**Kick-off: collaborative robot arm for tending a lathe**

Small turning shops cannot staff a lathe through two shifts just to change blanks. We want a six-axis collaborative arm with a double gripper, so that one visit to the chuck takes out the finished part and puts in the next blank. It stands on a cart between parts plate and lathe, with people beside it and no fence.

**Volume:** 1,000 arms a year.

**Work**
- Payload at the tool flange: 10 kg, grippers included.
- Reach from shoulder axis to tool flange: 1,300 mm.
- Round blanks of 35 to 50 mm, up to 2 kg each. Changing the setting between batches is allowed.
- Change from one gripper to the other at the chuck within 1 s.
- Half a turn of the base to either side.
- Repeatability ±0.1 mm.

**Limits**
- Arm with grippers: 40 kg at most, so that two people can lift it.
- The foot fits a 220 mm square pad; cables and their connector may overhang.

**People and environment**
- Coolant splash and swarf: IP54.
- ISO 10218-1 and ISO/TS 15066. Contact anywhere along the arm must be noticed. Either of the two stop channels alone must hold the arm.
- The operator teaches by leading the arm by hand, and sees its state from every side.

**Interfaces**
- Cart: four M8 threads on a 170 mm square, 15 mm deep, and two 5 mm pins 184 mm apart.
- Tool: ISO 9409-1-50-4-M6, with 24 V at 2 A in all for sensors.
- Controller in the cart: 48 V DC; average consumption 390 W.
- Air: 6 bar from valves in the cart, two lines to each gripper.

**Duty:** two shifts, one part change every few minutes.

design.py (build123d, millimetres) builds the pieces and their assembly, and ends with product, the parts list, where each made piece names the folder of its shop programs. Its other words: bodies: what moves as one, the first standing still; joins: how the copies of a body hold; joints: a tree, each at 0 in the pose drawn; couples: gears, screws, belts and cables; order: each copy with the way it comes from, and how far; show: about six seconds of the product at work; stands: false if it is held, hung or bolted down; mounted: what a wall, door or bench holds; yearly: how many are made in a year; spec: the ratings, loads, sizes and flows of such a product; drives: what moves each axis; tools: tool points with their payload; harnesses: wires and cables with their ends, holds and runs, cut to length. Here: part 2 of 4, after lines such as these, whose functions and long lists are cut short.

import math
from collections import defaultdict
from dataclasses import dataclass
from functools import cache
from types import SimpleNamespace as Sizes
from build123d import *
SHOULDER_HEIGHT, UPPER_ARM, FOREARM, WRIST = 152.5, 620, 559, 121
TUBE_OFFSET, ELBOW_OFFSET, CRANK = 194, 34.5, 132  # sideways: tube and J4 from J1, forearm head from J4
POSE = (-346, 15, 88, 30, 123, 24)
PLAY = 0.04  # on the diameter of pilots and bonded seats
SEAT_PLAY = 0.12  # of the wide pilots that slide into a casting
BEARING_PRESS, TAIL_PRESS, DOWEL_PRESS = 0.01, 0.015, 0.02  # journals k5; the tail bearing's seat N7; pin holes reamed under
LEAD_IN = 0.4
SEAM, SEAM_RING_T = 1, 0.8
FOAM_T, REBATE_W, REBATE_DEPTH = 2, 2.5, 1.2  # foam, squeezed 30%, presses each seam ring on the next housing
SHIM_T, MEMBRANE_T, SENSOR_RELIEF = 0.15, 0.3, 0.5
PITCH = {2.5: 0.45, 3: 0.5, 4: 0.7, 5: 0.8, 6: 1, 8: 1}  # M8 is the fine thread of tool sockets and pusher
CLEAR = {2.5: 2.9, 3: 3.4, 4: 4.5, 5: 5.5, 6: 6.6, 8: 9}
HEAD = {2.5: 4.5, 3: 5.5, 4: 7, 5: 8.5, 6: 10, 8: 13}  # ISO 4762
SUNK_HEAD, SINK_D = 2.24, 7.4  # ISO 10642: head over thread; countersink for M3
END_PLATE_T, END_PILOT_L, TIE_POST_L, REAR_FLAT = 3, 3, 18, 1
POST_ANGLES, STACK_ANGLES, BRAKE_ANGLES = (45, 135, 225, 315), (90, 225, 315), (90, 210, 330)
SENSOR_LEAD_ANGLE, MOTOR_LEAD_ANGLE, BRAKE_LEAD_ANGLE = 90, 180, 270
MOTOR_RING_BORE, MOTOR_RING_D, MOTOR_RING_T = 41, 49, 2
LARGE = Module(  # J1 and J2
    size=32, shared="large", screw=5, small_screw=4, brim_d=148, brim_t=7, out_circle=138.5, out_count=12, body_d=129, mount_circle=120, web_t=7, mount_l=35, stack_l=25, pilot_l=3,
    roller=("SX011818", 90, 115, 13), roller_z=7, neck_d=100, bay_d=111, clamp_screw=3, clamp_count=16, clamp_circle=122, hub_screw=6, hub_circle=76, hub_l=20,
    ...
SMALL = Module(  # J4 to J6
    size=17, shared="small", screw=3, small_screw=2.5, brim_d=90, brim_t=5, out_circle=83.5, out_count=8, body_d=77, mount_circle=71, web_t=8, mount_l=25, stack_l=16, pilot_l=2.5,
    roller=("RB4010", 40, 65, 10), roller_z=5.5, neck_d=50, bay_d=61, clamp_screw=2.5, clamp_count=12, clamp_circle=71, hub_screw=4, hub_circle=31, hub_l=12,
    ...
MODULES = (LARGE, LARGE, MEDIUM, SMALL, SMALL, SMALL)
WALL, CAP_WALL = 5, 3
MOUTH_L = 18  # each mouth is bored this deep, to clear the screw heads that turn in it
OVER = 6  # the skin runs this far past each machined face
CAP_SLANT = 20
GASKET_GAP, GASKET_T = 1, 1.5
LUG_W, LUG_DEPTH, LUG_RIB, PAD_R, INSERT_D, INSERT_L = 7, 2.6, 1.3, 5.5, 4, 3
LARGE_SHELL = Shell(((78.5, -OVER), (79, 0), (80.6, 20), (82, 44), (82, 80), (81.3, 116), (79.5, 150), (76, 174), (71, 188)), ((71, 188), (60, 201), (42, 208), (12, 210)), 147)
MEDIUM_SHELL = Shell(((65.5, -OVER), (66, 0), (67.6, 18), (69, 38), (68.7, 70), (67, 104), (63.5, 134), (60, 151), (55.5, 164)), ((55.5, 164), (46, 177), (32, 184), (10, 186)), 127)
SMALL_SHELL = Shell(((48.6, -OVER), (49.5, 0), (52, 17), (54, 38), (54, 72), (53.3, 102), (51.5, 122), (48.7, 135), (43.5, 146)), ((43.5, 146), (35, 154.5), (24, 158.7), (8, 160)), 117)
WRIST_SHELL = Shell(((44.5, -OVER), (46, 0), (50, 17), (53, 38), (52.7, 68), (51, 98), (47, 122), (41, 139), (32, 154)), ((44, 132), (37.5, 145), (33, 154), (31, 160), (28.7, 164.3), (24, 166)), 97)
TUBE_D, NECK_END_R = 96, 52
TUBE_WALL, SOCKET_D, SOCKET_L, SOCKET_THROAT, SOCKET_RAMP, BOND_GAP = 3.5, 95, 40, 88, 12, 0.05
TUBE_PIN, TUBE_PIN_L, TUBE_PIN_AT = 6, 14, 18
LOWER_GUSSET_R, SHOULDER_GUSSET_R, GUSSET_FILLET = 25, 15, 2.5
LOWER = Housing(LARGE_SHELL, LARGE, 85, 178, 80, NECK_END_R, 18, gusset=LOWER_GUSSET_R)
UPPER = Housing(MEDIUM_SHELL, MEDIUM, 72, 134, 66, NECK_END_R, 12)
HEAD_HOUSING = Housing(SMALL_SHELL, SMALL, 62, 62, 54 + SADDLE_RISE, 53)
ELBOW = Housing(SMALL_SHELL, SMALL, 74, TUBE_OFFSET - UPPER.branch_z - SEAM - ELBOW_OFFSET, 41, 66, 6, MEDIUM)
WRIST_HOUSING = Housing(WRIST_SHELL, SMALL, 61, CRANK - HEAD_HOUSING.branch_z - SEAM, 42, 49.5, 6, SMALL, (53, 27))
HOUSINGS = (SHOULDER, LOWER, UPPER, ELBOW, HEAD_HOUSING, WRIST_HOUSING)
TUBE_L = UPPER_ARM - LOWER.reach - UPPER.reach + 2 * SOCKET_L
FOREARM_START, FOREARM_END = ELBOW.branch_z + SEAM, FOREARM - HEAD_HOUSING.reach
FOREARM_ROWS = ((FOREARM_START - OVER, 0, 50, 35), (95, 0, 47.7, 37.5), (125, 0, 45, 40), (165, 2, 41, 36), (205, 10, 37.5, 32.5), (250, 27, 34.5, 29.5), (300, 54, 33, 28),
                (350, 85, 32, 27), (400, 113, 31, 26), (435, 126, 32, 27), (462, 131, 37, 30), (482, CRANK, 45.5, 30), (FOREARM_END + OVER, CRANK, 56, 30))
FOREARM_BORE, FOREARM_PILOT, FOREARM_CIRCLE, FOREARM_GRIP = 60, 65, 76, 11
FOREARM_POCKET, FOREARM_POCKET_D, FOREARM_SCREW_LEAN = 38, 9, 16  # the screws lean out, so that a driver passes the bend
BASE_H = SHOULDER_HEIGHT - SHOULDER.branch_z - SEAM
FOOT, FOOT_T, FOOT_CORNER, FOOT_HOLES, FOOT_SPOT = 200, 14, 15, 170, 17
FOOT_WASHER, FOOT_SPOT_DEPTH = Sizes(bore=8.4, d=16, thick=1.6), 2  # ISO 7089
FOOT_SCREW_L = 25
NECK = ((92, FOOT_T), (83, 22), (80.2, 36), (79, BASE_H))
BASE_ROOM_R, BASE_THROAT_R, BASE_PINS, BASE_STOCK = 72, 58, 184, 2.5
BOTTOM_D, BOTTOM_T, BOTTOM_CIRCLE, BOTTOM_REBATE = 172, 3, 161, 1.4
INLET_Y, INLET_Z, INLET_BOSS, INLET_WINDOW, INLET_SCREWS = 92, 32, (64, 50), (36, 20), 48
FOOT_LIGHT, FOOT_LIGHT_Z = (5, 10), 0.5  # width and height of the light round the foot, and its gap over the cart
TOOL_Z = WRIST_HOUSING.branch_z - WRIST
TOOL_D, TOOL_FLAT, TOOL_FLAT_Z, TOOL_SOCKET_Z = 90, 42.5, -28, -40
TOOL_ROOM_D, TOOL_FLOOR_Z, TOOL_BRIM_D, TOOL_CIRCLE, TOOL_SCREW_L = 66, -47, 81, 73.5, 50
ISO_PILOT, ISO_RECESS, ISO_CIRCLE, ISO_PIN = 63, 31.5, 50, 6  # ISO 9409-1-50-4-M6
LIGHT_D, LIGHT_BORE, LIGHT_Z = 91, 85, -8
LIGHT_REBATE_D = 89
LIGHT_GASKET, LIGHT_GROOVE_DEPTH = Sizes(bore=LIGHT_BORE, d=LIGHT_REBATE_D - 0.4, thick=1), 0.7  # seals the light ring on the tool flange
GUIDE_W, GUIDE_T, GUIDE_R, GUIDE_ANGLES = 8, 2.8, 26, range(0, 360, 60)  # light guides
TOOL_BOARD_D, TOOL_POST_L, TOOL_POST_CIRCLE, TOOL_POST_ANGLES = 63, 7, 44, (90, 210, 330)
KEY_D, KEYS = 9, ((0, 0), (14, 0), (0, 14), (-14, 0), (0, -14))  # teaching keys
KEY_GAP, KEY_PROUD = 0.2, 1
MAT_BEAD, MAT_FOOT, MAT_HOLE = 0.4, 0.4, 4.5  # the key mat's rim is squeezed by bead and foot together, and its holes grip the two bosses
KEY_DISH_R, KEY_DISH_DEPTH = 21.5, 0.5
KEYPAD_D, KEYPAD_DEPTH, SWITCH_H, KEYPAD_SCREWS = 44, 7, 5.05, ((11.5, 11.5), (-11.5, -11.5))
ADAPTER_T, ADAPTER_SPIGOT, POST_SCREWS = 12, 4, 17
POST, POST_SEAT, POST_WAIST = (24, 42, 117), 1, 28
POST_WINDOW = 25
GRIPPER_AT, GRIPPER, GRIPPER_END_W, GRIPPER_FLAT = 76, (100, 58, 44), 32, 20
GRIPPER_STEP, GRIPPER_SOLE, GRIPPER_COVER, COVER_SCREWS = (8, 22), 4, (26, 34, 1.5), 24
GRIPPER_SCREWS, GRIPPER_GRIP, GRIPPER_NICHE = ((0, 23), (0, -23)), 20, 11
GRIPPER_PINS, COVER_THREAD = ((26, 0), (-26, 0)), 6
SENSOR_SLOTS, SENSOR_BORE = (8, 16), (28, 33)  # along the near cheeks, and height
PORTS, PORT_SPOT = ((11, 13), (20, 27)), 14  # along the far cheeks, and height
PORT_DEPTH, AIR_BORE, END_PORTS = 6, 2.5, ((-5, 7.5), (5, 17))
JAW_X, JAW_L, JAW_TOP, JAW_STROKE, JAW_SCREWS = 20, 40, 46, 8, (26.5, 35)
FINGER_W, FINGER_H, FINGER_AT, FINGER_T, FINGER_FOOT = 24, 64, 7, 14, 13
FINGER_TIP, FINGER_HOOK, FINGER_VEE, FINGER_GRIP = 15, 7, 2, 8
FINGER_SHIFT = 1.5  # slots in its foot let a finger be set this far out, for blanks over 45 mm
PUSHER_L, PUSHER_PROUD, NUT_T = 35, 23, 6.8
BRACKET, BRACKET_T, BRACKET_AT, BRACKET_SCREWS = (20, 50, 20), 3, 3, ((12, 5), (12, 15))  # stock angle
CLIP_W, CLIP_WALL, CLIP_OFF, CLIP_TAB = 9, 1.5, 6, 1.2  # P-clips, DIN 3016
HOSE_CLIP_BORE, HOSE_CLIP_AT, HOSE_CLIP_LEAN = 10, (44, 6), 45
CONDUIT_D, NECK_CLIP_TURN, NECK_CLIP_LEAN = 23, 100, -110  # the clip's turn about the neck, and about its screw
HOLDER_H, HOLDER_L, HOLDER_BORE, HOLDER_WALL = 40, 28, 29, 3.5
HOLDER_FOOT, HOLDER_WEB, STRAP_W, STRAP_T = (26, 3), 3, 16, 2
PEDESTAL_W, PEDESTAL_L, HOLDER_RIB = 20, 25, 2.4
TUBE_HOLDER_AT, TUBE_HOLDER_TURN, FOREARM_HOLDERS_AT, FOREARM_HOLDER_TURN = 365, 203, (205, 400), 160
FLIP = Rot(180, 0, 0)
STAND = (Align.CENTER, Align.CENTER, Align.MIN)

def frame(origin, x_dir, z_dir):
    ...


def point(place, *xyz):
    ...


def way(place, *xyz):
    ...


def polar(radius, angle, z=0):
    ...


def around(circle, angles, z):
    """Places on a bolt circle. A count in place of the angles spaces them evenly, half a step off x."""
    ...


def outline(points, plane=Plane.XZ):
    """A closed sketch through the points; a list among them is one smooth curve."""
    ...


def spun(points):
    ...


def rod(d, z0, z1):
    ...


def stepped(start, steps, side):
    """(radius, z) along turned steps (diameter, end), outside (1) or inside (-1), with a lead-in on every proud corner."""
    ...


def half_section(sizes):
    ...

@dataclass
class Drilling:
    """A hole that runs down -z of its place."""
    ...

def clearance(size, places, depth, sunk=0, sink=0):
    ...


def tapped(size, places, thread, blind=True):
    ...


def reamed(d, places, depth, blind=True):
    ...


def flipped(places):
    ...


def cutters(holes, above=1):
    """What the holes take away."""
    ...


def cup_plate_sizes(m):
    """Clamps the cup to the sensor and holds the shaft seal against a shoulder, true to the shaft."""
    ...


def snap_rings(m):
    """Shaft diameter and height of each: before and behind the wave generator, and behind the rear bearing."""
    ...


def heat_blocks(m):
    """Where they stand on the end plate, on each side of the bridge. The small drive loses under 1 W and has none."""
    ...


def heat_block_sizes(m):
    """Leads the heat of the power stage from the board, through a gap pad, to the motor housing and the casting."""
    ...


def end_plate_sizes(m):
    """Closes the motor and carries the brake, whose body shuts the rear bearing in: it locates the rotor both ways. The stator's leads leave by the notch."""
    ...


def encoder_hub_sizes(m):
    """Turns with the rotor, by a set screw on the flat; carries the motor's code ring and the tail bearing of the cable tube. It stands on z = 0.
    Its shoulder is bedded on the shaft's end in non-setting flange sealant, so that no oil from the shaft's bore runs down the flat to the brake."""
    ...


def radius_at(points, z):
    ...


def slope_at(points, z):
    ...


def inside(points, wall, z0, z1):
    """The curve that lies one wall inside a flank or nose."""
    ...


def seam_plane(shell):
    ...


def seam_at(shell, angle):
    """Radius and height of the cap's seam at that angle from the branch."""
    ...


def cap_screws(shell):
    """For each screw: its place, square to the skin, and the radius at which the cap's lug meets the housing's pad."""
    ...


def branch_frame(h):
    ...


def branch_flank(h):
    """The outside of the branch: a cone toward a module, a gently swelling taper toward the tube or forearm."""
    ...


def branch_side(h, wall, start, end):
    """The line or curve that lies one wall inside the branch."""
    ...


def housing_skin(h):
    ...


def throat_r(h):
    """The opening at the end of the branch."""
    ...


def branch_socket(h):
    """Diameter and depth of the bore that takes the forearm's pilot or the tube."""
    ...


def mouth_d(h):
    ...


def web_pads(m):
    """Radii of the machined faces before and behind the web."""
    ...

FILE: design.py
def web_gussets(h, rim, front, rear):
    """They tie the web's rim to both walls of the branch, and thicken toward them."""
    apart, far, across = rim + h.gusset - 0.5, rim + 3 * h.gusset, 0
    for _ in range(4):  # the free edge is an arc that meets both rim and wall
        along = math.sqrt(apart ** 2 - across ** 2)
        across = radius_at(branch_flank(h), along) - WALL - h.gusset + 1
    side = [(along, across), (along, far), (far + 1, far)]
    with BuildPart() as gussets:
        add(Rot(0, 0, 180) * spun([(0, front), (rim - 2, front - 0.3), (far, front - 2.5), (far, rear + 2.5), (rim - 2, rear + 0.3), (0, rear)]))
        with BuildSketch():
            add(outline([(0, 0), *((x, -y) for x, y in side), *side[::-1]], Plane.XY))
            with Locations((along, across), (along, -across)):
                Circle(h.gusset)
        extrude(amount=h.shell.length, mode=Mode.SUBTRACT)
    return gussets.part


@cache
def housing_room(h, pad_stock=0, stock=1.5, past=30):
    """The hollow as cast: mouth, gear bay, web, motor bay and branch. The harness passes outside the web, where the branch opens."""
    m, flank = h.module, h.shell.flank
    front, rear = m.web_z - stock, m.web_z + m.web_t + stock
    top = seam_at(h.shell, 0)[1] + OVER
    bay, back = inside(flank, WALL, MOUTH_L - 2, front - 5), inside(flank, WALL, rear + 5, top)
    lip, bore, rim = mouth_d(h) / 2 - 2, m.motor_d / 2 - stock, web_pads(m)[0] + 2
    if h.blend:
        ring = h.reach - (h.carries.brim_t + 2 * h.carries.screw + 5 if h.carries else SOCKET_L + 3)
        side = branch_side(h, WALL, 15, ring - (3 if h.carries else SOCKET_RAMP))
    else:
        ring = h.reach - 14
        side = [(h.end_r - WALL - 2, 15), (h.end_r - WALL + 1, ring - 4)]
    with BuildPart() as passage:
        add(branch_frame(h) * spun([(0, 15), *side, (throat_r(h), ring), (throat_r(h), h.reach + 2 * past), (0, h.reach + 2 * past)]))
        if h.gusset:
            add(web_gussets(h, rim, front, rear), mode=Mode.SUBTRACT)
            fillet([edge for edge in passage.edges(Select.NEW) if edge.center().X > side[0][1] + 1], GUSSET_FILLET)
        add(spun([(0, front - 0.5), (rim, front - 0.5), (rim + 1, front + 2), (rim + 1, rear - 2), (rim, rear + 0.5), (0, rear + 0.5)]), mode=Mode.SUBTRACT)
    with BuildPart() as room:
        add(Rot(0, 0, 180) * spun([(0, -past), (lip, -past), (lip, MOUTH_L - 5), bay[0], bay[1:], [(bay[-1][0] - 1.2, front - 2.2), (bay[-1][0] - 4, front - 1)], (bore, front),
                                   (bore, rear), (back[0][0] - 4, rear + 1), [(back[0][0] - 1.1, rear + 2.2), back[0]], back[1:], (back[-1][0], top + past), (0, top + past)]))
        add(passage.part)
        for screw in cap_screws(h.shell):
            add(Rot(0, 0, screw.angle) * Pos(screw.lug_r - pad_stock, 0, screw.z) * Rot(0, 90, 90) * Solid.make_cone(PAD_R - pad_stock, PAD_R + 8, 8 + pad_stock), mode=Mode.SUBTRACT)
    return room.part


def seat_holes(m, seat):
    """In a link, for the output flange of a module that stands on the place seat."""
    floor = -m.brim_t
    return tapped(m.screw, [seat * place for place in around(m.out_circle, m.out_count, floor)], out_screw_l(m) - m.brim_t + 1.5) + reamed(m.screw - DOWEL_PRESS, [seat * place for place in around(m.out_circle, [0], floor)], 6)


def out_screw_l(m):
    return {3: 10, 4: 12, 5: 16}[m.screw]


def tube_pins(end, radius):
    """Two dowels lock the tube in a neck and clock it, so that J2 and J3 come out parallel; z of end points out of the neck."""
    return [end * Rot(0, 0, turn) * Pos(0, radius, -TUBE_PIN_AT) * Rot(-90, 0, 0) for turn in (0, 180)]


def neck_r(h):
    """The radius of a neck at its dowels."""
    return radius_at(branch_flank(h), h.reach - TUBE_PIN_AT)


def neck_clip():
    """Where the conduit's clip is screwed to the upper neck, over the thick ring at the floor of its socket."""
    flank, z = branch_flank(UPPER), UPPER.reach - SOCKET_L
    return branch_frame(UPPER) * Rot(0, 0, NECK_CLIP_TURN) * Pos(radius_at(flank, z), 0, z) * Rot(0, 90 + math.degrees(math.atan(slope_at(flank, z))), NECK_CLIP_LEAN)


def forearm_screws(face, above=0):
    """The places of the screws between the forearm and its head; z of face points into the forearm."""
    return [face * Rot(0, 0, 22.5 + 45 * k) * Pos(FOREARM_CIRCLE / 2, 0) * Rot(0, FOREARM_SCREW_LEAN, 0) * Pos(0, 0, above) for k in range(8)]


@cache
def housing_holes(h):
    m, end = h.module, branch_frame(h) * Pos(0, 0, h.reach)
    rear = m.web_z + m.web_t
    web = clearance(m.screw, around(m.mount_circle, 8, rear), m.web_t) + [Drilling(place, HEAD[m.small_screw] + 0.3, m.web_t) for place in around(m.mount_circle, STACK_ANGLES, rear)]
    side = clearance(3, [screw.place for screw in cap_screws(h.shell)], 10, sink=SINK_D)
    if h.carries:
        branch = seat_holes(h.carries, end * Pos(0, 0, SEAM))
    elif h is HEAD_HOUSING:
        branch = []
        side += tapped(4, forearm_screws(end), 10.5)
    else:
        branch = []
        side += reamed(TUBE_PIN - DOWEL_PRESS, tube_pins(end, neck_r(h)), TUBE_PIN_L, blind=False)
    if h is UPPER:
        side += tapped(4, [neck_clip()], 8)
    return Sizes(web=web, branch=branch, side=side)


def make_housing(h):
    m, end, holes = h.module, branch_frame(h) * Pos(0, 0, h.reach), housing_holes(h)
    front_r, rear_r = web_pads(m)
    with BuildPart() as housing:
        add(housing_skin(h))
        split(bisect_by=Plane.XY, keep=Keep.TOP)
        split(bisect_by=seam_plane(h.shell), keep=Keep.BOTTOM)
        split(bisect_by=Plane.YZ.offset(h.reach), keep=Keep.BOTTOM)
        add(housing_room(h), mode=Mode.SUBTRACT)
        revolve(outline([(0, m.web_z - 5), (front_r, m.web_z - 5), (front_r, m.web_z), (m.motor_d / 2 + LEAD_IN, m.web_z), (m.motor_d / 2, m.web_z + LEAD_IN), (m.motor_d / 2, m.web_z + m.web_t),
                         (rear_r, m.web_z + m.web_t), (rear_r, m.web_z + m.web_t + 5), (0, m.web_z + m.web_t + 5)], Plane.YZ), Axis.Z, mode=Mode.SUBTRACT)
        add(Rot(0, 0, 90) * FLIP * recess(mouth_d(h), MOUTH_L), mode=Mode.SUBTRACT)
        if h.carries:
            add(end * flange_seat(h.carries), mode=Mode.SUBTRACT)
        else:
            add(end * recess(*branch_socket(h)), mode=Mode.SUBTRACT)
        add(cutters(holes.web + holes.branch + holes.side), mode=Mode.SUBTRACT)
    return housing.part


def recess(d, depth):
    """A pilot bore below z = 0, with its lead-in."""
    return spun([(0, -depth), (d / 2, -depth), (d / 2, -LEAD_IN), (d / 2 + LEAD_IN + 1, 1), (0, 1)])


def flange_seat(m):
    """The pilot bore for an output flange, below the rebate for the foam ring."""
    return recess(m.brim_d + 2 * REBATE_W, REBATE_DEPTH) + Pos(0, 0, -REBATE_DEPTH) * recess(m.brim_d, m.brim_t - SEAM - REBATE_DEPTH)


@cache
def cap_form(shell, wall=0):
    """The solid outside of a cap, or what lies one wall within it: one curve from the flank over the dome. The wrist's ends in a shallow dish for the keys."""
    low, high, top = seam_at(shell, 180)[1] - 8, seam_at(shell, 0)[1], shell.length - wall
    ways = [Vector(slope_at(shell.flank, low), 1), Vector(-1, 0)]
    skin = Edge.make_spline([Vector(spot) for spot in (*inside(shell.flank, 0, low, high), *shell.dome)], ways)
    side = [skin @ (k / 48) + (skin % (k / 48)).rotate(Axis.Z, 90) * wall for k in range(49)]
    floor = top - KEY_DISH_DEPTH
    crown = [(KEY_DISH_R, top), (KEY_DISH_R - KEY_DISH_DEPTH, floor), (0, floor)] if shell is WRIST_SHELL and not wall else [(0, top)]
    with BuildPart() as form:
        with BuildSketch(Plane.XZ):
            with BuildLine():
                Spline(side, tangents=ways)
                Polyline(side[-1], *crown, (0, side[0].Y), side[0])
            make_face()
        revolve(axis=Axis.Z)
    return form.part


@cache
def cap_lugs(shell):
    """Four drafted lugs that reach down into the housing and hold the brass inserts."""
    rim = seam_plane(shell).offset(GASKET_GAP)
    with BuildPart() as roots:
        for screw in cap_screws(shell):
            with BuildSketch(Plane(Rot(0, 0, screw.angle) * Pos(screw.lug_r + 4, 0, screw.z))):
                Rectangle(12, LUG_RIB)
            extrude(amount=shell.length - screw.z, taper=-0.6)
        split(bisect_by=rim, keep=Keep.TOP)
    with BuildPart() as lugs:
        for screw in cap_screws(shell):
            with BuildSketch(Plane(Rot(0, 0, screw.angle) * Pos(screw.lug_r - 0.2 - LUG_DEPTH / 2, 0, screw.z - 7))):
                Rectangle(LUG_DEPTH, LUG_W)
            extrude(amount=shell.length - screw.z + 7, taper=-0.55)
        add(roots.part)
        add(cap_form(shell, CAP_WALL / 2).fuse(rod(2 * seam_at(shell, 180)[0] - 6, 0, seam_at(shell, 180)[1])), mode=Mode.INTERSECT)
    return lugs.part


def keypad_bosses():
    top = WRIST_SHELL.length - CAP_WALL
    return [Pos(x, y, top - KEYPAD_DEPTH) * spun([(0.9, 0), (2.4, 0), (2.5, KEYPAD_DEPTH + 1), (0, KEYPAD_DEPTH + 1), (0, KEYPAD_DEPTH - 0.1), (0.85, KEYPAD_DEPTH - 0.1)]) for x, y in KEYPAD_SCREWS]


def key_holes():
    return [Pos(x, y, WRIST_SHELL.length - CAP_WALL - 1) * Solid.make_cone(KEY_D / 2 + 0.1, KEY_D / 2, CAP_WALL + 0.5) for x, y in KEYS]


def cap_holes(shell):
    return [Drilling(screw.place * Pos(0, 0, screw.lug_r - 0.35 - radius_at(shell.flank, screw.z)), INSERT_D, LUG_DEPTH + 2) for screw in cap_screws(shell)]


def make_cap(shell):
    with BuildPart() as cap:
        add(cap_form(shell))
        add(cap_form(shell, CAP_WALL), mode=Mode.SUBTRACT)
        split(bisect_by=seam_plane(shell).offset(GASKET_GAP), keep=Keep.TOP)
        add(cap_lugs(shell))
        if shell is WRIST_SHELL:
            add(keypad_bosses())
            add(key_holes(), mode=Mode.SUBTRACT)
        add(cutters(cap_holes(shell)), mode=Mode.SUBTRACT)
    return cap.part


def gasket_edges(shell, step=15):
    """Points of the gasket's outer and inner edge, in the plane of the seam."""
    edges = []
    for inset in (0.2, 3.6):
        points = [polar(seam_at(shell, abs(angle))[0] - inset, angle) for angle in range(-180, 180, step)]
        edges.append([(x / math.cos(math.radians(CAP_SLANT)), y) for x, y, _ in points])
    return edges


def make_gasket(shell):
    with BuildPart() as gasket:
        with BuildSketch():
            for points, mode in zip(gasket_edges(shell), (Mode.ADD, Mode.SUBTRACT)):
                with BuildLine():
                    Spline(*points, periodic=True)
                make_face(mode=mode)
        extrude(amount=GASKET_T)
    return gasket.part


def make_key_mat():
    """Five teaching keys on one web, whose rim stands on the keypad board and presses a sealing bead on the cap. It is drawn at its free height."""
    r, web = KEYPAD_D / 2, KEYPAD_DEPTH - 1.2
    tip, top = SWITCH_H + KEY_GAP + MAT_BEAD, KEYPAD_DEPTH + CAP_WALL + KEY_PROUD
    bead = [(r - 0.1, KEYPAD_DEPTH), (r - 0.5, KEYPAD_DEPTH + MAT_BEAD), (r - 1.2, KEYPAD_DEPTH + MAT_BEAD), (r - 1.6, KEYPAD_DEPTH)]
    with BuildPart() as mat:
        revolve(outline([(0, web), (r - 1.6, web), (r - 1.5, -MAT_FOOT), (r, -MAT_FOOT), *bead, (0, KEYPAD_DEPTH)]), Axis.Z)
        with Locations(*KEYS):
            add(spun([(0, tip), (1.4, tip), (1.5, web), (KEY_D / 2 - 0.3, web), (KEY_D / 2 - 0.4, top), (0, top)]))
        with Locations(*KEYPAD_SCREWS):
            Hole(MAT_HOLE / 2)
    return mat.part


# ================================================================ Upper arm
def tube_holes():
    mouths = (Pos(0, 0, SOCKET_L), Pos(0, 0, TUBE_L - SOCKET_L) * FLIP)
    return reamed(TUBE_PIN, [place for mouth in mouths for place in tube_pins(mouth, TUBE_D / 2)], 5, blind=False)


TUBE_END_D = SOCKET_D - 2 * BOND_GAP
TUBE = Sizes(start=0, outer=[(TUBE_END_D, SOCKET_L + 0.2), (TUBE_D, TUBE_L - SOCKET_L - 0.2), (TUBE_END_D, TUBE_L)], inner=[(TUBE_D - 2 * TUBE_WALL, TUBE_L)], holes=[])


def make_arm_tube():
    with BuildPart() as tube:
        revolve(half_section(TUBE), Axis.Z)
        add(cutters(tube_holes()), mode=Mode.SUBTRACT)
    return tube.part


# ================================================================ Forearm
FOREARM_SIDE, FOREARM_SKIN, FOREARM_HOLLOW = (tuple((row[column], row[0]) for row in FOREARM_ROWS) for column in (1, 2, 3))


def forearm_section(z):
    """Square to the forearm's middle line."""
    return Pos(0, radius_at(FOREARM_SIDE, z), z) * Rot(-math.degrees(math.atan(slope_at(FOREARM_SIDE, z))), 0, 0)


@cache
def forearm_form(radii):
    first, last = FOREARM_ROWS[0][0], FOREARM_ROWS[-1][0]
    with BuildPart() as form:
        for k in range(36):
            z = first + (last - first) * k / 35
            with BuildSketch(Plane(forearm_section(z))):
                Circle(radius_at(radii, z))
        loft()
    return form.part


FOREARM_ROOT, FOREARM_TIP = frame((0, 0, FOREARM_START), (0, 1, 0), (0, 0, -1)), Pos(0, CRANK, FOREARM_END)


def forearm_holes():
    pockets = [Drilling(place, FOREARM_POCKET_D, FOREARM_POCKET - FOREARM_GRIP) for place in forearm_screws(FOREARM_TIP * FLIP, FOREARM_POCKET)]
    return Sizes(root=seat_holes(SMALL, FOREARM_ROOT * Pos(0, 0, SEAM)), pockets=pockets,
                 tip=clearance(4, forearm_screws(FOREARM_TIP * FLIP, FOREARM_GRIP), FOREARM_GRIP + 2, sink=FOREARM_POCKET_D))


def make_forearm():
    r = (FOREARM_PILOT - SEAT_PLAY) / 2
    with BuildPart() as forearm:
        add(forearm_form(FOREARM_SKIN))
        split(bisect_by=Plane.XY.offset(FOREARM_START), keep=Keep.TOP)
        add(FOREARM_TIP * spun([(0, 2), (r - LEAD_IN, 2), (r, 2 - LEAD_IN), (r, 0), (70, 0), (70, 20), (0, 20)]), mode=Mode.SUBTRACT)
        add(forearm_form(FOREARM_HOLLOW), mode=Mode.SUBTRACT)
        add(FOREARM_ROOT * flange_seat(SMALL), mode=Mode.SUBTRACT)
        add(cutters(forearm_holes().root + forearm_holes().pockets), mode=Mode.SUBTRACT)
        add(cutters(forearm_holes().tip, above=0), mode=Mode.SUBTRACT)
    return forearm.part


# ================================================================ Base
INLET = frame((0, INLET_Y, INLET_Z), (1, 0, 0), (0, 1, 0))


def base_holes():
    corners = [Pos(x, y, FOOT_T) for x in (-FOOT_HOLES / 2, FOOT_HOLES / 2) for y in (-FOOT_HOLES / 2, FOOT_HOLES / 2)]
    return Sizes(feet=[Drilling(place, CLEAR[8], FOOT_T, counterbore=(FOOT_SPOT, FOOT_SPOT_DEPTH)) for place in corners], top=seat_holes(LARGE, Pos(0, 0, BASE_H + SEAM)),
                 under=tapped(3, flipped(around(BOTTOM_CIRCLE, 4, BOTTOM_T + 0.2)), 7) + reamed(5, flipped(around(BASE_PINS, (0, 180), 0)), 7),
                 inlet=tapped(3, [INLET * place for place in around(INLET_SCREWS, (0, 180), 0)], 7))


def base_room(past=OVER):
    return spun([(0, -past), (BASE_ROOM_R - 0.03 * past, -past), (BASE_ROOM_R + 0.1, -BASE_STOCK), (BASE_ROOM_R - 1, 32), (BASE_THROAT_R + 1, 46), (BASE_THROAT_R + 1 - 0.03 * (BASE_H + past - 46), BASE_H + past), (0, BASE_H + past)])


def base_form(stock=0):
    """The solid outside of the base, with stock on its foot, its top and its inlet face."""
    with BuildPart() as base:
        with BuildSketch(Plane.XY.offset(FOOT_T)):
            RectangleRounded(FOOT - 1, FOOT - 1, FOOT_CORNER)
        extrude(amount=-FOOT_T - stock, taper=-2)
        revolve(outline([(0, FOOT_T), NECK[0], list(NECK[1:3]), (NECK[3][0] - 0.04 * stock, BASE_H + stock), (0, BASE_H + stock)]), Axis.Z)
        half, top, face = INLET_BOSS[0] / 2, INLET_BOSS[1], INLET_Y + stock
        with BuildPart() as boss:
            extrude(outline([(-half - 1.5, FOOT_T - 1), (half + 1.5, FOOT_T - 1), (half, top), (-half, top)]), face + 2, dir=(0, 1, 0))
            fillet(boss.edges().filter_by(Axis.Y).group_by(Axis.Z)[-1], 8)
            split(bisect_by=Plane((0, face, top), z_dir=(0, 1, 0.015 * stock)), keep=Keep.BOTTOM)
    return base.part


def make_base():
    holes = base_holes()
    with BuildPart() as base:
        add(base_form())
        add(base_room(), mode=Mode.SUBTRACT)
        add(Pos(0, 0, BASE_H) * flange_seat(LARGE), mode=Mode.SUBTRACT)
        add(FLIP * recess(BOTTOM_D, BOTTOM_T + 0.2), mode=Mode.SUBTRACT)
        add(Pos(0, 0, BOTTOM_T + 0.2) * FLIP * recess(LARGE.brim_d + 2 * REBATE_W, BOTTOM_REBATE), mode=Mode.SUBTRACT)
        with BuildSketch(Plane(INLET)):
            RectangleRounded(*INLET_WINDOW, 6)
        extrude(amount=-38, mode=Mode.SUBTRACT)
        add(cutters(holes.feet + holes.top + holes.under + holes.inlet), mode=Mode.SUBTRACT)
    return base.part


def bottom_plate_holes():
    return clearance(3, flipped(around(BOTTOM_CIRCLE, 4, 0)), BOTTOM_T, sink=SINK_D)


def make_bottom_plate():
    with BuildPart() as plate:
        Cylinder(BOTTOM_D / 2 - 0.3, BOTTOM_T, align=STAND)
        add(cutters(bottom_plate_holes()), mode=Mode.SUBTRACT)
    return plate.part


def make_foot_light():
    """A square frame with its lamps cast in. Its inside follows the draft of the foot."""
    wide, high = FOOT_LIGHT
    with BuildPart() as light:
        with BuildSketch(Plane.XY.offset(FOOT_LIGHT_Z)):
            RectangleRounded(FOOT + 2 * wide, FOOT + 2 * wide, FOOT_CORNER + wide)
        extrude(amount=high)
        with BuildSketch(Plane.XY.offset(FOOT_T)):
            RectangleRounded(FOOT - 1 + 2 * BOND_GAP, FOOT - 1 + 2 * BOND_GAP, FOOT_CORNER + BOND_GAP)
        extrude(amount=-FOOT_T, taper=-2, mode=Mode.SUBTRACT)
    return light.part


def make_base_socket():
    """Two spring latches hold the hood."""
    with BuildPart() as socket:
        with BuildSketch():
            RectangleRounded(58, 30, 8)
        extrude(amount=4)
        with BuildSketch():
            RectangleRounded(38, 24, 4)
        extrude(amount=16)
        with BuildSketch():
            RectangleRounded(INLET_WINDOW[0] - 2, INLET_WINDOW[1] - 2, 6)
        extrude(amount=-10)
        for side in (1, -1):
            latch = [(12, 2), (15.6, 2), (15.6, 30), (15, 30), (13.4, 26), (13.4, 25), (14.1, 25), (14.1, 4), (12, 4)]
            extrude(outline([(side * y, z) for y, z in latch], Plane.YZ), 6, both=True)
        with PolarLocations(INLET_SCREWS / 2, 2):
            Hole(CLEAR[3] / 2)
    return socket.part


def make_base_plug():
    """The hood of the cable from the controller, with its gland."""
    with BuildPart() as plug:
        with BuildSketch():
            RectangleRounded(42, 28, 6)
        extrude(amount=42)
        fillet(plug.edges().group_by(Axis.Z)[-1], 4)
        with BuildSketch(Plane.XY.offset(42)):
            RegularPolygon(13, 6)
        extrude(amount=7)
        revolve(outline([(0, 49), (11, 49), (11, 56), (8, 60), (0, 60)]), Axis.Z)
        with BuildSketch():
            RectangleRounded(38, 24, 4)
        extrude(amount=8, mode=Mode.SUBTRACT)
        with Locations((0, 0, 16.9)), GridLocations(0, 28, 1, 2):
            Box(13, 1.6, 5, align=STAND, mode=Mode.SUBTRACT)
    return plug.part


# ================================================================ Tool end
TOOL_SOCKETS = [Rot(0, 0, angle) * Pos(TOOL_FLAT, 0, TOOL_SOCKET_Z) * Rot(0, 90, 0) for angle in (0, 180)]


def tool_flange_sizes():
    front, seat = TOOL_Z + 3, -SMALL.brim_t
    screws = clearance(4, flipped(around(TOOL_CIRCLE, 6, front)), seat - front, sunk=-front - TOOL_SCREW_L - 0.5)
    iso = tapped(6, flipped(around(ISO_CIRCLE, 4, TOOL_Z)), 8) + reamed(ISO_PIN, flipped(around(ISO_CIRCLE, [90], TOOL_Z)), 6)
    return Sizes(start=TOOL_Z, outer=[(ISO_PILOT, front), (TOOL_D, LIGHT_Z), (LIGHT_BORE - 0.3, seat + 2)], screws=screws,
                 inner=[(ISO_RECESS, TOOL_Z + 6), (0, TOOL_FLOOR_Z), (TOOL_ROOM_D, seat), (TOOL_BRIM_D, seat + 2)], holes=screws + iso + reamed(3 - DOWEL_PRESS, around(TOOL_CIRCLE, [15], seat), 6))


def make_tool_flange():
    sizes = tool_flange_sizes()
    inner = [(r, z) for r, z in stepped(sizes.start, sizes.inner, -1) if r > 1]
    with BuildPart() as flange:
        revolve(outline(stepped(sizes.start, sizes.outer, 1) + inner[:2:-1] + [(0, TOOL_FLOOR_Z), (0, TOOL_Z + 6)] + inner[2::-1]), Axis.Z)
        with Locations((0, 0, LIGHT_Z)), PolarLocations(TOOL_CIRCLE / 2, len(GUIDE_ANGLES)):
            Box(20, GUIDE_W + 0.6, 10, align=STAND, mode=Mode.SUBTRACT)
        with Locations((0, 0, TOOL_Z)), PolarLocations(TOOL_FLAT + 5, 2):
            Box(10, 40, TOOL_FLAT_Z - TOOL_Z, align=STAND, mode=Mode.SUBTRACT)
        add(cutters(sizes.holes + tapped(8, TOOL_SOCKETS, 11, blind=False)), mode=Mode.SUBTRACT)
    return flange.part


def light_groove():
    """Takes the gasket, and runs on under the light guides."""
    inner, outer = LIGHT_BORE / 2 - 0.2, LIGHT_REBATE_D / 2
    return spun([(inner, 0), (outer, 0), (outer - 0.05, LIGHT_GROOVE_DEPTH), (inner + 0.05, LIGHT_GROOVE_DEPTH)])


def make_light_ring():
    """Six guides lead the light of the tool board's lamps out into the ring."""
    high, rebate = -LIGHT_Z - SEAM, LIGHT_REBATE_D / 2
    with BuildPart() as ring:
        revolve(outline([(LIGHT_BORE / 2, 0), (LIGHT_D / 2 + 0.1, 0), (LIGHT_D / 2, high), (rebate, high), (rebate, high - REBATE_DEPTH), (LIGHT_BORE / 2 + 0.1, high - REBATE_DEPTH)]), Axis.Z)
        with BuildSketch():
            with PolarLocations(GUIDE_R, len(GUIDE_ANGLES)):
                Rectangle(LIGHT_BORE / 2 + 1 - GUIDE_R, GUIDE_W, align=(Align.MIN, Align.CENTER))
        extrude(amount=GUIDE_T, taper=1)
        add(light_groove(), mode=Mode.SUBTRACT)
    return ring.part


def make_tool_socket():
    with BuildPart() as socket:
        add(rod(8, -9, 8))
        with BuildSketch():
            RegularPolygon(5.5, 6, major_radius=False)
        extrude(amount=3)
        add(rod(5.5, 3.5, 8), mode=Mode.SUBTRACT)
    return socket.part


# ================================================================ Double gripper
def adapter_sizes():
    """It stands on the tool flange; the post sits in a shallow slot across it."""
    flange = clearance(6, around(ISO_CIRCLE, 4, ADAPTER_T), ADAPTER_T, sunk=6.5)
    post = clearance(6, flipped(around(POST_SCREWS, (90, 270), -ADAPTER_SPIGOT)), ADAPTER_T + ADAPTER_SPIGOT, sunk=7)
    return Sizes(start=-ADAPTER_SPIGOT, outer=[(ISO_RECESS - PLAY, 0), (ISO_PILOT + 2, ADAPTER_T)], inner=[], flange=flange, post=post,
                 holes=flange + post + reamed(ISO_PIN - DOWEL_PRESS, around(ISO_CIRCLE, [0], ADAPTER_T), ADAPTER_T, blind=False))


def make_gripper_adapter():
    sizes = adapter_sizes()
    with BuildPart() as adapter:
        revolve(half_section(sizes), Axis.Z)
        with Locations((0, 0, ADAPTER_T - POST_SEAT)):
            Box(POST[0] + 0.1, 2 * ISO_PILOT, 5, align=STAND, mode=Mode.SUBTRACT)
        add(cutters(sizes.holes), mode=Mode.SUBTRACT)
    return adapter.part


POST_Z = ADAPTER_T - POST_SEAT
GRIPPER_SEATS = [frame((side * POST[0] / 2, 0, GRIPPER_AT - POST_Z), (0, 0, 1), (side, 0, 0)) for side in (1, -1)]
BRACKET_SEAT = Pos(-BRACKET[0] / 2, POST[1] / 2, BRACKET_AT)
CLIP_SEAT = frame((BRACKET_T, *HOSE_CLIP_AT), (0, 0, -1), (1, 0, 0)) * Rot(0, 0, -HOSE_CLIP_LEAN)


def bracket_screws(y):
    return [Pos(x, y, z) * Rot(-90, 0, 0) for x, z in BRACKET_SCREWS]


def post_holes():
    seats = [seat * Pos(x, y) for seat in GRIPPER_SEATS for x, y in GRIPPER_PINS]
    ends = tapped(6, flipped(around(POST_SCREWS, (90, 270), 0)), 14) + tapped(8, [Pos(0, 0, POST[2])], 16)
    through = tapped(5, [GRIPPER_SEATS[0] * Pos(x, y) for x, y in GRIPPER_SCREWS], POST[0], blind=False) + [Drilling(GRIPPER_SEATS[0], POST_WINDOW, POST[0])]
    return ends + through + reamed(4 - DOWEL_PRESS, seats, 6) + tapped(4, [BRACKET_SEAT * place for place in bracket_screws(0)], 7)


def post_profile():
    """Seen from a gripper, with x along the post. It widens to the grippers' outline."""
    middle = GRIPPER_AT - POST_Z
    side = [(0, POST[1] / 2), (POST_WAIST, POST[1] / 2), (middle - GRIPPER_FLAT / 2, GRIPPER[1] / 2), (middle + GRIPPER_FLAT / 2, GRIPPER[1] / 2), (POST[2], GRIPPER_END_W / 2)]
    with BuildSketch() as profile:
        Polygon(*((x, -y) for x, y in side), *side[::-1], align=None)
        fillet(profile.vertices().group_by(Axis.X)[1], 20)
    return profile.sketch


def make_gripper_post():
    with BuildPart() as post:
        extrude(Plane.ZY * post_profile(), POST[0] / 2, both=True)
        add(cutters(post_holes()), mode=Mode.SUBTRACT)
    return post.part


def hexagon(across, high):
    """A bolt's head or a nut's body, chamfered on both faces."""
    r, edge = across / 2, 0.06 * across
    with BuildPart() as head:
        with BuildSketch():
            RegularPolygon(r, 6, major_radius=False)
        extrude(amount=high)
        revolve(outline([(0, 0), (0.97 * r, 0), (1.17 * r, edge), (1.17 * r, high - edge), (0.97 * r, high), (0, high)]), Axis.Z, mode=Mode.INTERSECT)
    return head.part


def make_hexagon_bolt(size, length, across, high):
    with BuildPart() as bolt:
        add(hexagon(across, high))
        revolve(outline([(0, -length), (0.42 * size, -length), (size / 2, 0.08 * size - length), (size / 2, 0), (0, 0)]), Axis.Z)
    return bolt.part


def make_lock_nut():
    with BuildPart() as nut:
        add(hexagon(13, NUT_T))
        Hole(4)
    return nut.part


def jaw_section(play=0):
    half = [(8 + play, JAW_TOP), (8 + play, 39 + play), (9.5 + play, 39 + play), (9.5 + play, 33 - play)]
    return outline(half + [(-y, z) for y, z in half[::-1]], Plane.YZ)


def cheek(end, side, along, z):
    """A place on one of the body's four slanted cheeks, so far from the middle flat; its z points out, its x toward the tool flange."""
    corner = Vector(end * GRIPPER_FLAT / 2, side * GRIPPER[1] / 2, z)
    run = (Vector(end * GRIPPER[0] / 2, side * GRIPPER_END_W / 2, z) - corner).normalized()
    return frame(corner + run * along, run * -end, run.rotate(Axis.Z, 90 * end * side))


def gripper_ports():
    """Those in the cheeks are plugged; the hoses go to the pair in the end that faces the tool flange."""
    return Sizes(cheeks=[cheek(1, side, along, z) * Pos(0, 0, -1) for side in (1, -1) for along, z in PORTS],
                 end=[frame((GRIPPER_STEP[0] - GRIPPER[0] / 2, y, z), (0, 1, 0), (-1, 0, 0)) for y, z in END_PORTS])


def make_gripper_body():
    """Widest round the piston. The guide for the jaws overhangs both ends; the fixing screws stand in niches, between air ports and sensor slots."""
    (long, wide, high), sides = GRIPPER, (1, -1)
    half = [(long / 2, -GRIPPER_END_W / 2), (long / 2, GRIPPER_END_W / 2), (GRIPPER_FLAT / 2, wide / 2), (-GRIPPER_FLAT / 2, wide / 2)]
    plan = outline(half + [(-x, -y) for x, y in half], Plane.XY)
    with BuildPart() as body:
        extrude(plan, high)
        chamfer(body.edges().group_by(Axis.Z)[-1], 1.5)
        with BuildSketch(Plane.XY.offset(GRIPPER_SOLE)):
            add(plan)
            offset(amount=-0.6, mode=Mode.SUBTRACT)
        extrude(amount=0.8, mode=Mode.SUBTRACT)
        with GridLocations(long, 0, 2, 1):
            Box(2 * GRIPPER_STEP[0], wide, GRIPPER_STEP[1], align=STAND, mode=Mode.SUBTRACT)
        for turn in (0, 180):
            extrude(Rot(0, 0, turn) * Pos(JAW_X - JAW_STROKE / 2) * jaw_section(0.04), long, dir=polar(1, turn), mode=Mode.SUBTRACT)
        with BuildSketch(Plane.XY.offset(GRIPPER_GRIP)):
            for x, y in GRIPPER_SCREWS:
                SlotCenterPoint((x, 1.5 * y), (x, y), GRIPPER_NICHE)
        extrude(amount=high, mode=Mode.SUBTRACT)
        add(cutters(clearance(5, [Pos(x, y, GRIPPER_GRIP) for x, y in GRIPPER_SCREWS], GRIPPER_GRIP) + reamed(4, flipped([Pos(x, y) for x, y in GRIPPER_PINS]), 5)), mode=Mode.SUBTRACT)
        add([port * (rod(5, -PORT_DEPTH, 0) + rod(PORT_SPOT, 0, 2)) for port in gripper_ports().cheeks], mode=Mode.SUBTRACT)
        add([port * rod(5, -PORT_DEPTH, 1) for port in gripper_ports().end], mode=Mode.SUBTRACT)
        add([place * rod(3, -COVER_THREAD, 0) for place in around(COVER_SCREWS, (90, 270), high)], mode=Mode.SUBTRACT)
        add([cheek(-1, side, *SENSOR_BORE) * rod(5, -7, 1) for side in sides], mode=Mode.SUBTRACT)
        add([Pos(point(cheek(-1, side, along, 0), 0, 0, -1.5)) * rod(4.2, 0, high) for side in sides for along in SENSOR_SLOTS], mode=Mode.SUBTRACT)
    return body.part


def cover_holes():
    return clearance(3, around(COVER_SCREWS, (90, 270), GRIPPER_COVER[2]), GRIPPER_COVER[2])


def make_gripper_cover():
    """Shuts the wedge in between the jaws."""
    with BuildPart() as cover:
        with BuildSketch():
            RectangleRounded(*GRIPPER_COVER[:2], 3)
        extrude(amount=GRIPPER_COVER[2])
        add(cutters(cover_holes()), mode=Mode.SUBTRACT)
    return cover.part


def make_gripper_jaw():
    with BuildPart() as jaw:
        extrude(jaw_section(), JAW_L, dir=(1, 0, 0))
        add([Pos(x, 0) * rod(4, JAW_TOP - 10, JAW_TOP) for x in JAW_SCREWS], mode=Mode.SUBTRACT)
    return jaw.part


def finger_profile():
    """A foot, a blade, and a tip that hooks inward, with a V for round blanks of 35 to 50 mm."""
    back, face, tip = FINGER_AT + FINGER_T, FINGER_AT - FINGER_HOOK, FINGER_H - FINGER_TIP
    heel, vee, throat = (back, FINGER_FOOT), (face + FINGER_VEE, FINGER_H - FINGER_TIP / 2), (FINGER_AT, tip - 2)
    with BuildSketch() as profile:
        Polygon((FINGER_AT, 0), (JAW_L, 0), (JAW_L, FINGER_FOOT), heel, (back, FINGER_H - 2), (back - 2, FINGER_H), (face, FINGER_H), (face, FINGER_H - 2), vee, (face, tip + 2), (face, tip), throat, align=None)
        fillet([v for v in profile.vertices() if any(math.dist((v.X, v.Y), p) < 0.01 for p in (heel, vee, throat))], 3.1)
    return profile.sketch


def finger_holes():
    """In the middle of each slot."""
    return [Drilling(Pos(x - FINGER_SHIFT / 2, 0, FINGER_FOOT), CLEAR[4], FINGER_FOOT, counterbore=(HEAD[4] + 0.5 + FINGER_SHIFT, FINGER_FOOT - FINGER_GRIP)) for x in JAW_SCREWS]


def make_finger():
    with BuildPart() as finger:
        extrude(Plane.XZ * finger_profile(), FINGER_W / 2, both=True)
        add(cutters(finger_holes(), above=3), mode=Mode.SUBTRACT)
        with BuildSketch():
            with Locations(*(point(hole.place)[:2] for hole in finger_holes())):
                SlotCenterToCenter(FINGER_SHIFT, CLEAR[4])
        extrude(amount=FINGER_GRIP, mode=Mode.SUBTRACT)
    return finger.part


def make_air_fitting():
    with BuildPart() as fitting:
        add(rod(5, -4, 0))
        with BuildSketch():
            RegularPolygon(4, 6, major_radius=False)
        extrude(amount=4)
        add(rod(8, 4, 15))
        add(Pos(0, 0, 10) * Rot(0, 90, 0) * rod(9, -5, 16))
        add(rod(AIR_BORE, -4, 10), mode=Mode.SUBTRACT)
        add(Pos(0, 0, 10) * Rot(0, 90, 0) * rod(HOSE_D, -2, 16), mode=Mode.SUBTRACT)
    return fitting.part


def bracket_holes():
    return clearance(4, bracket_screws(BRACKET_T), BRACKET_T) + tapped(4, [CLIP_SEAT], BRACKET_T, blind=False)


def make_hose_bracket():
    """Takes the pull of the hoses to the post, so that none reaches the push-in elbows."""
    foot, leg, wide = BRACKET
    with BuildPart() as bracket:
        extrude(outline([(0, 0), (foot, 0), (foot, BRACKET_T), (BRACKET_T, BRACKET_T), (BRACKET_T, leg), (0, leg)], Plane.XY), wide)
        add(cutters(bracket_holes()), mode=Mode.SUBTRACT)
    return bracket.part


def clip_eye(bore):
    """Seen from the clip's screw hole; the bundle runs along z."""
    return frame((bore / 2 + CLIP_OFF, 0, bore / 2 + CLIP_WALL + 0.1), (1, 0, 0), (0, -1, 0))

def make_clip(bore):
    """Its rubber lining squeezes the bundle."""
    with BuildPart() as clip:
        with BuildSketch():
            Circle(CLIP_W / 2)
            Rectangle(bore / 2 + CLIP_OFF, CLIP_W, align=(Align.MIN, Align.CENTER))
            Circle(CLEAR[4] / 2, mode=Mode.SUBTRACT)
        extrude(amount=CLIP_TAB)
        with Locations(clip_eye(bore)):
            Cylinder(bore / 2 + CLIP_WALL, CLIP_W + 2)
            Cylinder(bore / 2, CLIP_W + 2, mode=Mode.SUBTRACT)
    return clip.part


# ================================================================ Conduit holders; x points away from the limb, z along it
def holder_half():
    """Ring, pedestal and foot on one side of the parting. A rib in the ring grips the conduit."""
    r, half, (wide, thick) = HOLDER_BORE / 2, HOLDER_L / 2, HOLDER_FOOT
    with BuildPart() as holder:
        add(Pos(HOLDER_H, 0) * spun([(CONDUIT_D / 2, 0), (r + HOLDER_WALL, 0), (r + HOLDER_WALL - 0.25, half), (r + 1, half), (r + 0.25, half - 1.5), (r, HOLDER_RIB / 2), (CONDUIT_D / 2 + 0.1, HOLDER_RIB / 3)]))
        with BuildSketch():
            with Locations((1, 0)):
                Rectangle(HOLDER_H, PEDESTAL_W - HOLDER_WEB, align=(Align.MIN, Align.CENTER))
            with Locations((HOLDER_H, 0)):
                Circle(r + 1.5, mode=Mode.SUBTRACT)
        extrude(amount=HOLDER_WEB / 2)
        with BuildSketch():
            Rectangle(thick, wide, align=(Align.MIN, Align.CENTER))
            with GridLocations(0, PEDESTAL_W - HOLDER_WEB, 1, 2):
                Rectangle(HOLDER_H - r + 0.5, HOLDER_WEB, align=(Align.MIN, Align.CENTER))
        extrude(amount=PEDESTAL_L / 2, taper=0.6)
    return holder.part


def strap_tunnel(length):
    """Through the pedestal, just over the foot."""
    wide, thick = HOLDER_FOOT
    with BuildPart() as tunnel:
        with BuildSketch(Plane((thick - 0.15, -wide / 2 - 1, 0), x_dir=(1, 0, 0), z_dir=(0, 1, 0))):
            Rectangle(STRAP_T + 0.5, STRAP_W + 0.4, align=(Align.MIN, Align.CENTER))
        extrude(amount=length, taper=-0.6)
    return tunnel.part


def make_conduit_holder():
    with BuildPart() as holder:
        add(holder_half())
        mirror(about=Plane.XY)
        add(strap_tunnel(HOLDER_FOOT[0] + 2), mode=Mode.SUBTRACT)
    return holder.part


def holder_on(radius, taper):
    """Where a holder stands on a limb of that radius and taper."""
    return Pos(radius + 0.15, 0) * Rot(0, math.degrees(math.atan(taper)), 0)


def make_strap(radius, taper):
    """Drawn tight round the limb and over the holder's foot."""
    wide, thick = HOLDER_FOOT
    with BuildPart() as strap:
        for grow, mode in ((STRAP_T, Mode.ADD), (0, Mode.SUBTRACT)):
            for z in (-STRAP_W / 2, STRAP_W / 2):
                r = radius + taper * z + grow
                corner = Vector(r + thick, wide / 2 + grow / 2)
                leave = math.degrees(math.atan2(corner.Y, corner.X) + math.acos(r / corner.length))
                with BuildSketch(Plane.XY.offset(z)):
                    with BuildLine():
                        Polyline(polar(r, -leave), (corner.X, -corner.Y), corner, polar(r, leave))
                        ThreePointArc(polar(r, leave), (-r, 0), polar(r, -leave))
                    make_face()
            loft(ruled=True, mode=mode)
    return strap.part


def forearm_girth(z):
    """Radius and taper."""
    return radius_at(FOREARM_SKIN, z), slope_at(FOREARM_SKIN, z)


# ================================================================ Where everything stands
CART = Pos(0, 0, FOOT_SCREW_L - FOOT_WASHER.thick - FOOT_T + FOOT_SPOT_DEPTH)  # its top; the foot's screws reach so far into it
F1 = CART * Rot(0, 0, POSE[0])
F2 = F1 * Pos(0, 0, SHOULDER_HEIGHT) * Rot(0, POSE[1], 0)
F3 = F2 * Pos(0, ELBOW_OFFSET, UPPER_ARM) * Rot(0, POSE[2], 0)
F4 = F3 * Rot(0, 0, POSE[3])
F5 = F4 * Pos(0, 0, FOREARM) * Rot(0, POSE[4], 0)
F6 = F5 * Rot(0, 0, POSE[5])
LINKS = ("base", "shoulder", "upper arm", "elbow", "forearm", "wrist", "flange")
HOUSING_NAMES = ("Shoulder housing", "Lower arm housing", "Upper arm housing", "Elbow housing", "Forearm head", "Wrist housing")
SHELL_NAMES = {LARGE_SHELL: "large", MEDIUM_SHELL: "medium", SMALL_SHELL: "small", WRIST_SHELL: "wrist"}

# Each module's frame on the link that houses it, and on the link that its output is bolted to
HOUSED = (F1 * Pos(0, 0, BASE_H + SEAM) * Rot(0, 0, 90),
          F2 * frame((0, TUBE_OFFSET - LOWER.branch_z, 0), (0, 0, 1), (0, 1, 0)),
          F2 * frame((0, TUBE_OFFSET - UPPER.branch_z, UPPER_ARM), (0, 0, -1), (0, 1, 0)),
          F3 * frame((0, 0, ELBOW.branch_z), (0, 1, 0), (0, 0, -1)),
          F4 * frame((0, CRANK - HEAD_HOUSING.branch_z, FOREARM), (0, 0, -1), (0, 1, 0)),
          F5 * frame((0, 0, WRIST_HOUSING.branch_z), (0, 1, 0), (0, 0, -1)))
BRANCH_ENDS = [place * branch_frame(h) * Pos(0, 0, h.reach) for place, h in zip(HOUSED, HOUSINGS)]
OUTPUT = [place * Pos(0, 0, SEAM) for place in (CART * Pos(0, 0, BASE_H), BRANCH_ENDS[0], BRANCH_ENDS[3], F4 * FOREARM_ROOT, BRANCH_ENDS[5])]
OUTPUT.append(F6 * frame((0, 0, WRIST_HOUSING.branch_z), (0, 1, 0), (0, 0, -1)))
HOUSED_BY, OUTPUT_ON = [LINKS[k] for k in (1, 2, 2, 3, 4, 5)], [LINKS[k] for k in (0, 1, 3, 4, 5, 6)]
TOOL, TOOL_BOARD_SEAT = F6 * Pos(0, 0, WRIST), OUTPUT[5] * Pos(0, 0, -SMALL.brim_t - TOOL_POST_L) * FLIP
GRIPPERS = [TOOL * Pos(0, 0, POST_Z) * seat for seat in GRIPPER_SEATS]
FITTINGS = [place * port * Rot(0, 0, turn) for place, turn in zip(GRIPPERS, (180, 0)) for port in gripper_ports().end]
HOSE_BRACKET = TOOL * Pos(0, 0, POST_Z) * BRACKET_SEAT
CONDUIT_CLIP = HOUSED[2] * neck_clip()
STRAPS = {"Tube strap": ("upper arm", "Arm tube-1", F2 * Pos(0, TUBE_OFFSET, TUBE_HOLDER_AT) * Rot(0, 0, TUBE_HOLDER_TURN), (TUBE_D / 2, 0)),
          **{name: ("forearm", "Forearm-1", F4 * forearm_section(z) * Rot(0, 0, FOREARM_HOLDER_TURN), forearm_girth(z))
             for name, z in zip(("Elbow strap", "Wrist strap"), FOREARM_HOLDERS_AT)}}
HOLDERS = [place * holder_on(*girth) for _, _, place, girth in STRAPS.values()]

# ================================================================ Pieces, copies and the order of assembly
PIECES, PLACES, JOINS, JOINTS, COUPLES, DRIVES = {}, defaultdict(list), [], [], [], []
BODIES = defaultdict(list, {link: [] for link in LINKS})
UNITS = [Sizes() for _ in MODULES]
WHITE, ANODISED = "#f2f2f4 paint", "aluminium"
CAST = "aluminium A356"  # solution treated and aged to T6 before machining
FOAM = "foam"  # closed-cell NBR sponge, proof against coolant


def made(name, material, finish, **more):
    PIECES[name] = dict(folder=name.lower().replace(" ", "_"), material=material, finish=finish, **more)
    return name


def bought(name, sold_as, **more):
    PIECES[name] = dict(bought=sold_as, **more)
    return name


def thread(male, d, start, end):
    return {"male": male, "d": d, "pitch": PITCH[d], "from": start, "to": end}


def put(steps, piece, body, places, toward=(0, 0, 1), travel=60, join=None):
    """One step: copies of a piece come to their places from toward, which is seen from the first place."""
    places, names = places if isinstance(places, list) else [places], []
    for place in places:
        PLACES[piece].append(place)
        names.append(f"{piece}-{len(PLACES[piece])}")
    BODIES[body] += names
    steps.append({"put": names, "from": way(places[0], *toward), "travel": travel})
    if join:
        JOINS.extend([name, *join] for name in names)
    return names[0]


def together(steps, count=2):
    """The last steps become one: the parts of a bought unit go in together."""
    steps[-count:] = [{**steps[-count], "put": [name for step in steps[-count:] for name in step["put"]]}]


def put_group(steps, name, inner, toward, travel):
    steps += [{"group": name, "steps": inner}, {"put": ["@" + name], "from": toward, "travel": travel}]


def put_screws(steps, body, size, length, places, kind="Screw", singly=False, pocket=0):
    standard = {"Screw": "ISO4762", "Sunk screw": "ISO10642", "Button screw": "ISO7380"}[kind]
    piece = bought(f"{kind} M{size}x{length}", f"{standard} M{size}x{length}")
    for some in [[place] for place in places] if singly else [places]:
        last = put(steps, piece, body, some, travel=length + pocket + 10)
    return last


def put_dowel(steps, body, d, length, place, into):
    put(steps, bought(f"Dowel {d}x{length}", f"ISO2338 {d}x{length}"), body, place, travel=length + 10, join=(into, "press"))


def put_clip(steps, name, bore, body, place):
    put(steps, bought(name, f"rubber-lined P-clip {bore} x {CLIP_W}", material="mild steel S235", finish="black rubber", grams=round(0.4 * bore)), body, place, travel=20)
    put_screws(steps, body, 4, 8, [place * Pos(0, 0, CLIP_TAB)])


def put_bearing(steps, bearing, bodies, place, toward, seat, pressed):
    """The rings go on bodies (inner, outer); the one numbered pressed is tight on its seat."""
    number, bore, outside, width = bearing
    sold = {} if number in ("6803", "6805") else dict(material="bearing steel 100Cr6", finish="steel", grams=round(bore / 8, 1))
    name = f"thin ball bearing {number} 2RS, {bore} x {outside} x {width}" if sold else f"BEARING {number}"
    rings = [put(steps, bought(f"Bearing {number} {ring} ring", name, **sold), body, place, toward) for ring, body in zip(("inner", "outer"), bodies)]
    together(steps)
    JOINS.append([rings[pressed], seat, "press"])


def seats(place, holes):
    return [place * hole.seat for hole in holes]


DOWN = (0, 0, -1)


def motor_steps(k):
    """Motor, brake and motor encoder of joint k, with the torque sensor, the cup and the wave generator on their front."""
    m, unit, case, fast, steps, shaft_steps, cover_steps, sensor_steps = MODULES[k], UNITS[k], HOUSED_BY[k], f"J{k + 1} rotor", [], [], [], []
    at = lambda z=0: HOUSED[k] * Pos(0, 0, z)
    snap = lambda ring, toward: put(steps, snap_ring(ring[0]), fast, at(ring[1]), toward, join=(shaft, "snap"))
    before_cam, behind_cam, behind_bearing = snap_rings(m)
    motor = f"frameless servo motor {m.stator_d} x {m.stator_l}, 48 V {m.watts} W, {m.motor_nm} N m, with thermistor"
    brake = f"spring-applied brake 48 V 8 W, {m.brake_nm} N m"
    housing = put(steps, made(f"Motor housing {m.size}", "aluminium 6061-T6", ANODISED), case, at())
    unit.stator = put(steps, bought(f"Stator {m.size}", motor, material="electrical steel M270-35A", finish="copper", grams=m.grams.stator), case, at(m.stator_z), join=(housing, "glue"))

    shaft = put(shaft_steps, made(f"Rotor shaft {m.size}", "alloy steel 42CrMo4", "blackened steel"), fast, at())
    unit.rotor = put(shaft_steps, bought(f"Rotor {m.size}", motor, material="steel C45", finish="steel", grams=m.grams.rotor), fast, at(m.rotor_z), travel=80, join=(shaft, "glue"))
    put_bearing(shaft_steps, m.bearing, (fast, case), at(m.front_bearing_z), DOWN, shaft, 0)
    put(steps, bought(f"Wave spring {m.shared}", f"wave spring washer for a {m.bearing_d} mm bearing, free height 2, fitted 1", material="spring steel", finish="steel", grams=1), case, at(m.front_bearing_z - 1))
    put_group(steps, f"J{k + 1} shaft", shaft_steps, way(at()), 120)

    cover = put(cover_steps, made(f"End plate {m.size}", "aluminium 6061-T6", ANODISED), case, at())
    put(cover_steps, bought("Lead grommet", "sleeve grommet 2.7 x 3.6", material="silicone", finish="black rubber", grams=0.1), case, at(m.brake_z) * Pos(*polar(m.post_circle / 2, SENSOR_LEAD_ANGLE)), join=(cover, "press"))
    for place in heat_blocks(m):
        block = put(cover_steps, made(f"Heat block {m.size}", "aluminium 6061-T6", ANODISED), case, at() * place)
        put(cover_steps, bought("Gap pad", "self-adhesive thermal gap pad 15 x 20 x 1, 3 W/mK", material="silicone", finish="grey rubber", grams=0.9), case,
            at(heat_block_sizes(m).height) * place, join=(block, "glue"))
    if heat_blocks(m):
        put_screws(cover_steps, case, 3, 12, seats(at(), end_plate_sizes(m).blocks), "Sunk screw")
    put_group(steps, f"J{k + 1} end plate", cover_steps, way(at()), 60)
    put_bearing(steps, m.bearing, (fast, case), at(m.rear_bearing_z), (0, 0, 1), shaft, 0)
    snap(behind_bearing, (0, 0, 1))
    unit.brake = put(steps, bought(f"Brake {m.size}", brake, material="mild steel S235", finish="zinc steel", grams=0.9 * m.grams.brake), case, at(m.brake_z))
    put(steps, bought(f"Brake disc {m.size}", brake, material="mild steel S235", finish="blackened steel", grams=0.1 * m.grams.brake), fast, at(m.brake_z + 2))
    together(steps)
    put_screws(steps, case, m.brake_screw, m.brake_l, [at() * place for place in around(m.brake_circle, BRAKE_ANGLES, m.brake_z + m.brake_t)])
    unit.hub = put(steps, made(f"Encoder hub {m.shared}", "aluminium 6061-T6", ANODISED), fast, at(m.encoder_z))
    put(steps, bought("Set screw M3x5", "ISO4026 M3x5"), fast, seats(at(m.encoder_z), encoder_hub_sizes(m).holes))
    put(steps, bought("Motor encoder ring", f"magnetic code ring {MOTOR_RING_BORE} x {MOTOR_RING_D}, 16 poles on its face", material="stainless steel 430", finish="blackened steel", grams=8), fast, at(m.code_z), join=(unit.hub, "glue"))
    put(steps, standoff(m.post_l), case, [at() * place for place in around(m.post_circle, POST_ANGLES, m.brake_z)])
    unit.post = put(steps, standoff(TIE_POST_L), case, at(m.brake_z) * Pos(m.post_circle / 2, 0))

    sensor = put(sensor_steps, made(f"Torque sensor {m.size}", "alloy steel 42CrMo4", "nickel"), case, at())
    unit.gauges = put(sensor_steps, bought(f"Strain gauges {m.size}", f"foil strain gauge full bridge 1 kohm, {m.bay_d} mm, with leads", material="PET", finish="#c8781e plastic", grams=1), case, at(m.motor_z - 1.5), join=(sensor, "glue"))
    put(sensor_steps, made(f"Sensor membrane {m.size}", "rubber NBR", "black rubber"), case, at(m.sensor_z + SENSOR_RELIEF - MEMBRANE_T), DOWN, join=(sensor, "glue"))
    put(sensor_steps, bought(f"Friction shim {m.size}", f"diamond-coated friction shim {m.boss_d} x {SHIM_T}, friction 0.5", material="spring steel", finish="nickel", grams=m.grams.shim), case, at(m.sensor_z), DOWN)
    unit.cup = put(sensor_steps, gear_part("Flexspline", m, 0.13), case, at(), DOWN)
    plate = put(sensor_steps, made(f"Cup plate {m.size}", "steel C45", "blackened steel"), case, at(), DOWN)
    put(sensor_steps, seal(f"Shaft seal {m.size}", m.nose, *m.seal), case, at(m.seal_z) * FLIP, join=(plate, "press"))
    put_screws(sensor_steps, case, m.cup_screw, m.cup_l, seats(at(), cup_plate_sizes(m).holes))
    put_group(steps, f"J{k + 1} sensor", sensor_steps, way(at(), *DOWN), 70)
    snap(behind_cam, DOWN)
    unit.cam = put(steps, gear_part("Wave generator", m, 0.42), fast, at(m.wave_z), DOWN)
    snap(before_cam, DOWN)
    return steps


def gear_part(name, m, share):
    return bought(f"{name} {m.size}", f"strain wave reducer set, size {m.size}, 100:1, cup type, boss and cam bored to order", material="alloy steel 42CrMo4", finish="steel", grams=round(share * m.grams.gear))


def seal(name, shaft, bore, width):
    return bought(name, f"rotary lip seal {shaft} x {bore} x {width}", material="rubber NBR", finish="black rubber", grams=round(bore / 25))


def snap_ring(shaft):
    return bought(f"Snap ring {shaft}", f"circlip without lugs for a {shaft} mm shaft", material="spring steel", finish="blackened steel", grams=round(shaft / 25, 1), flexible=True)
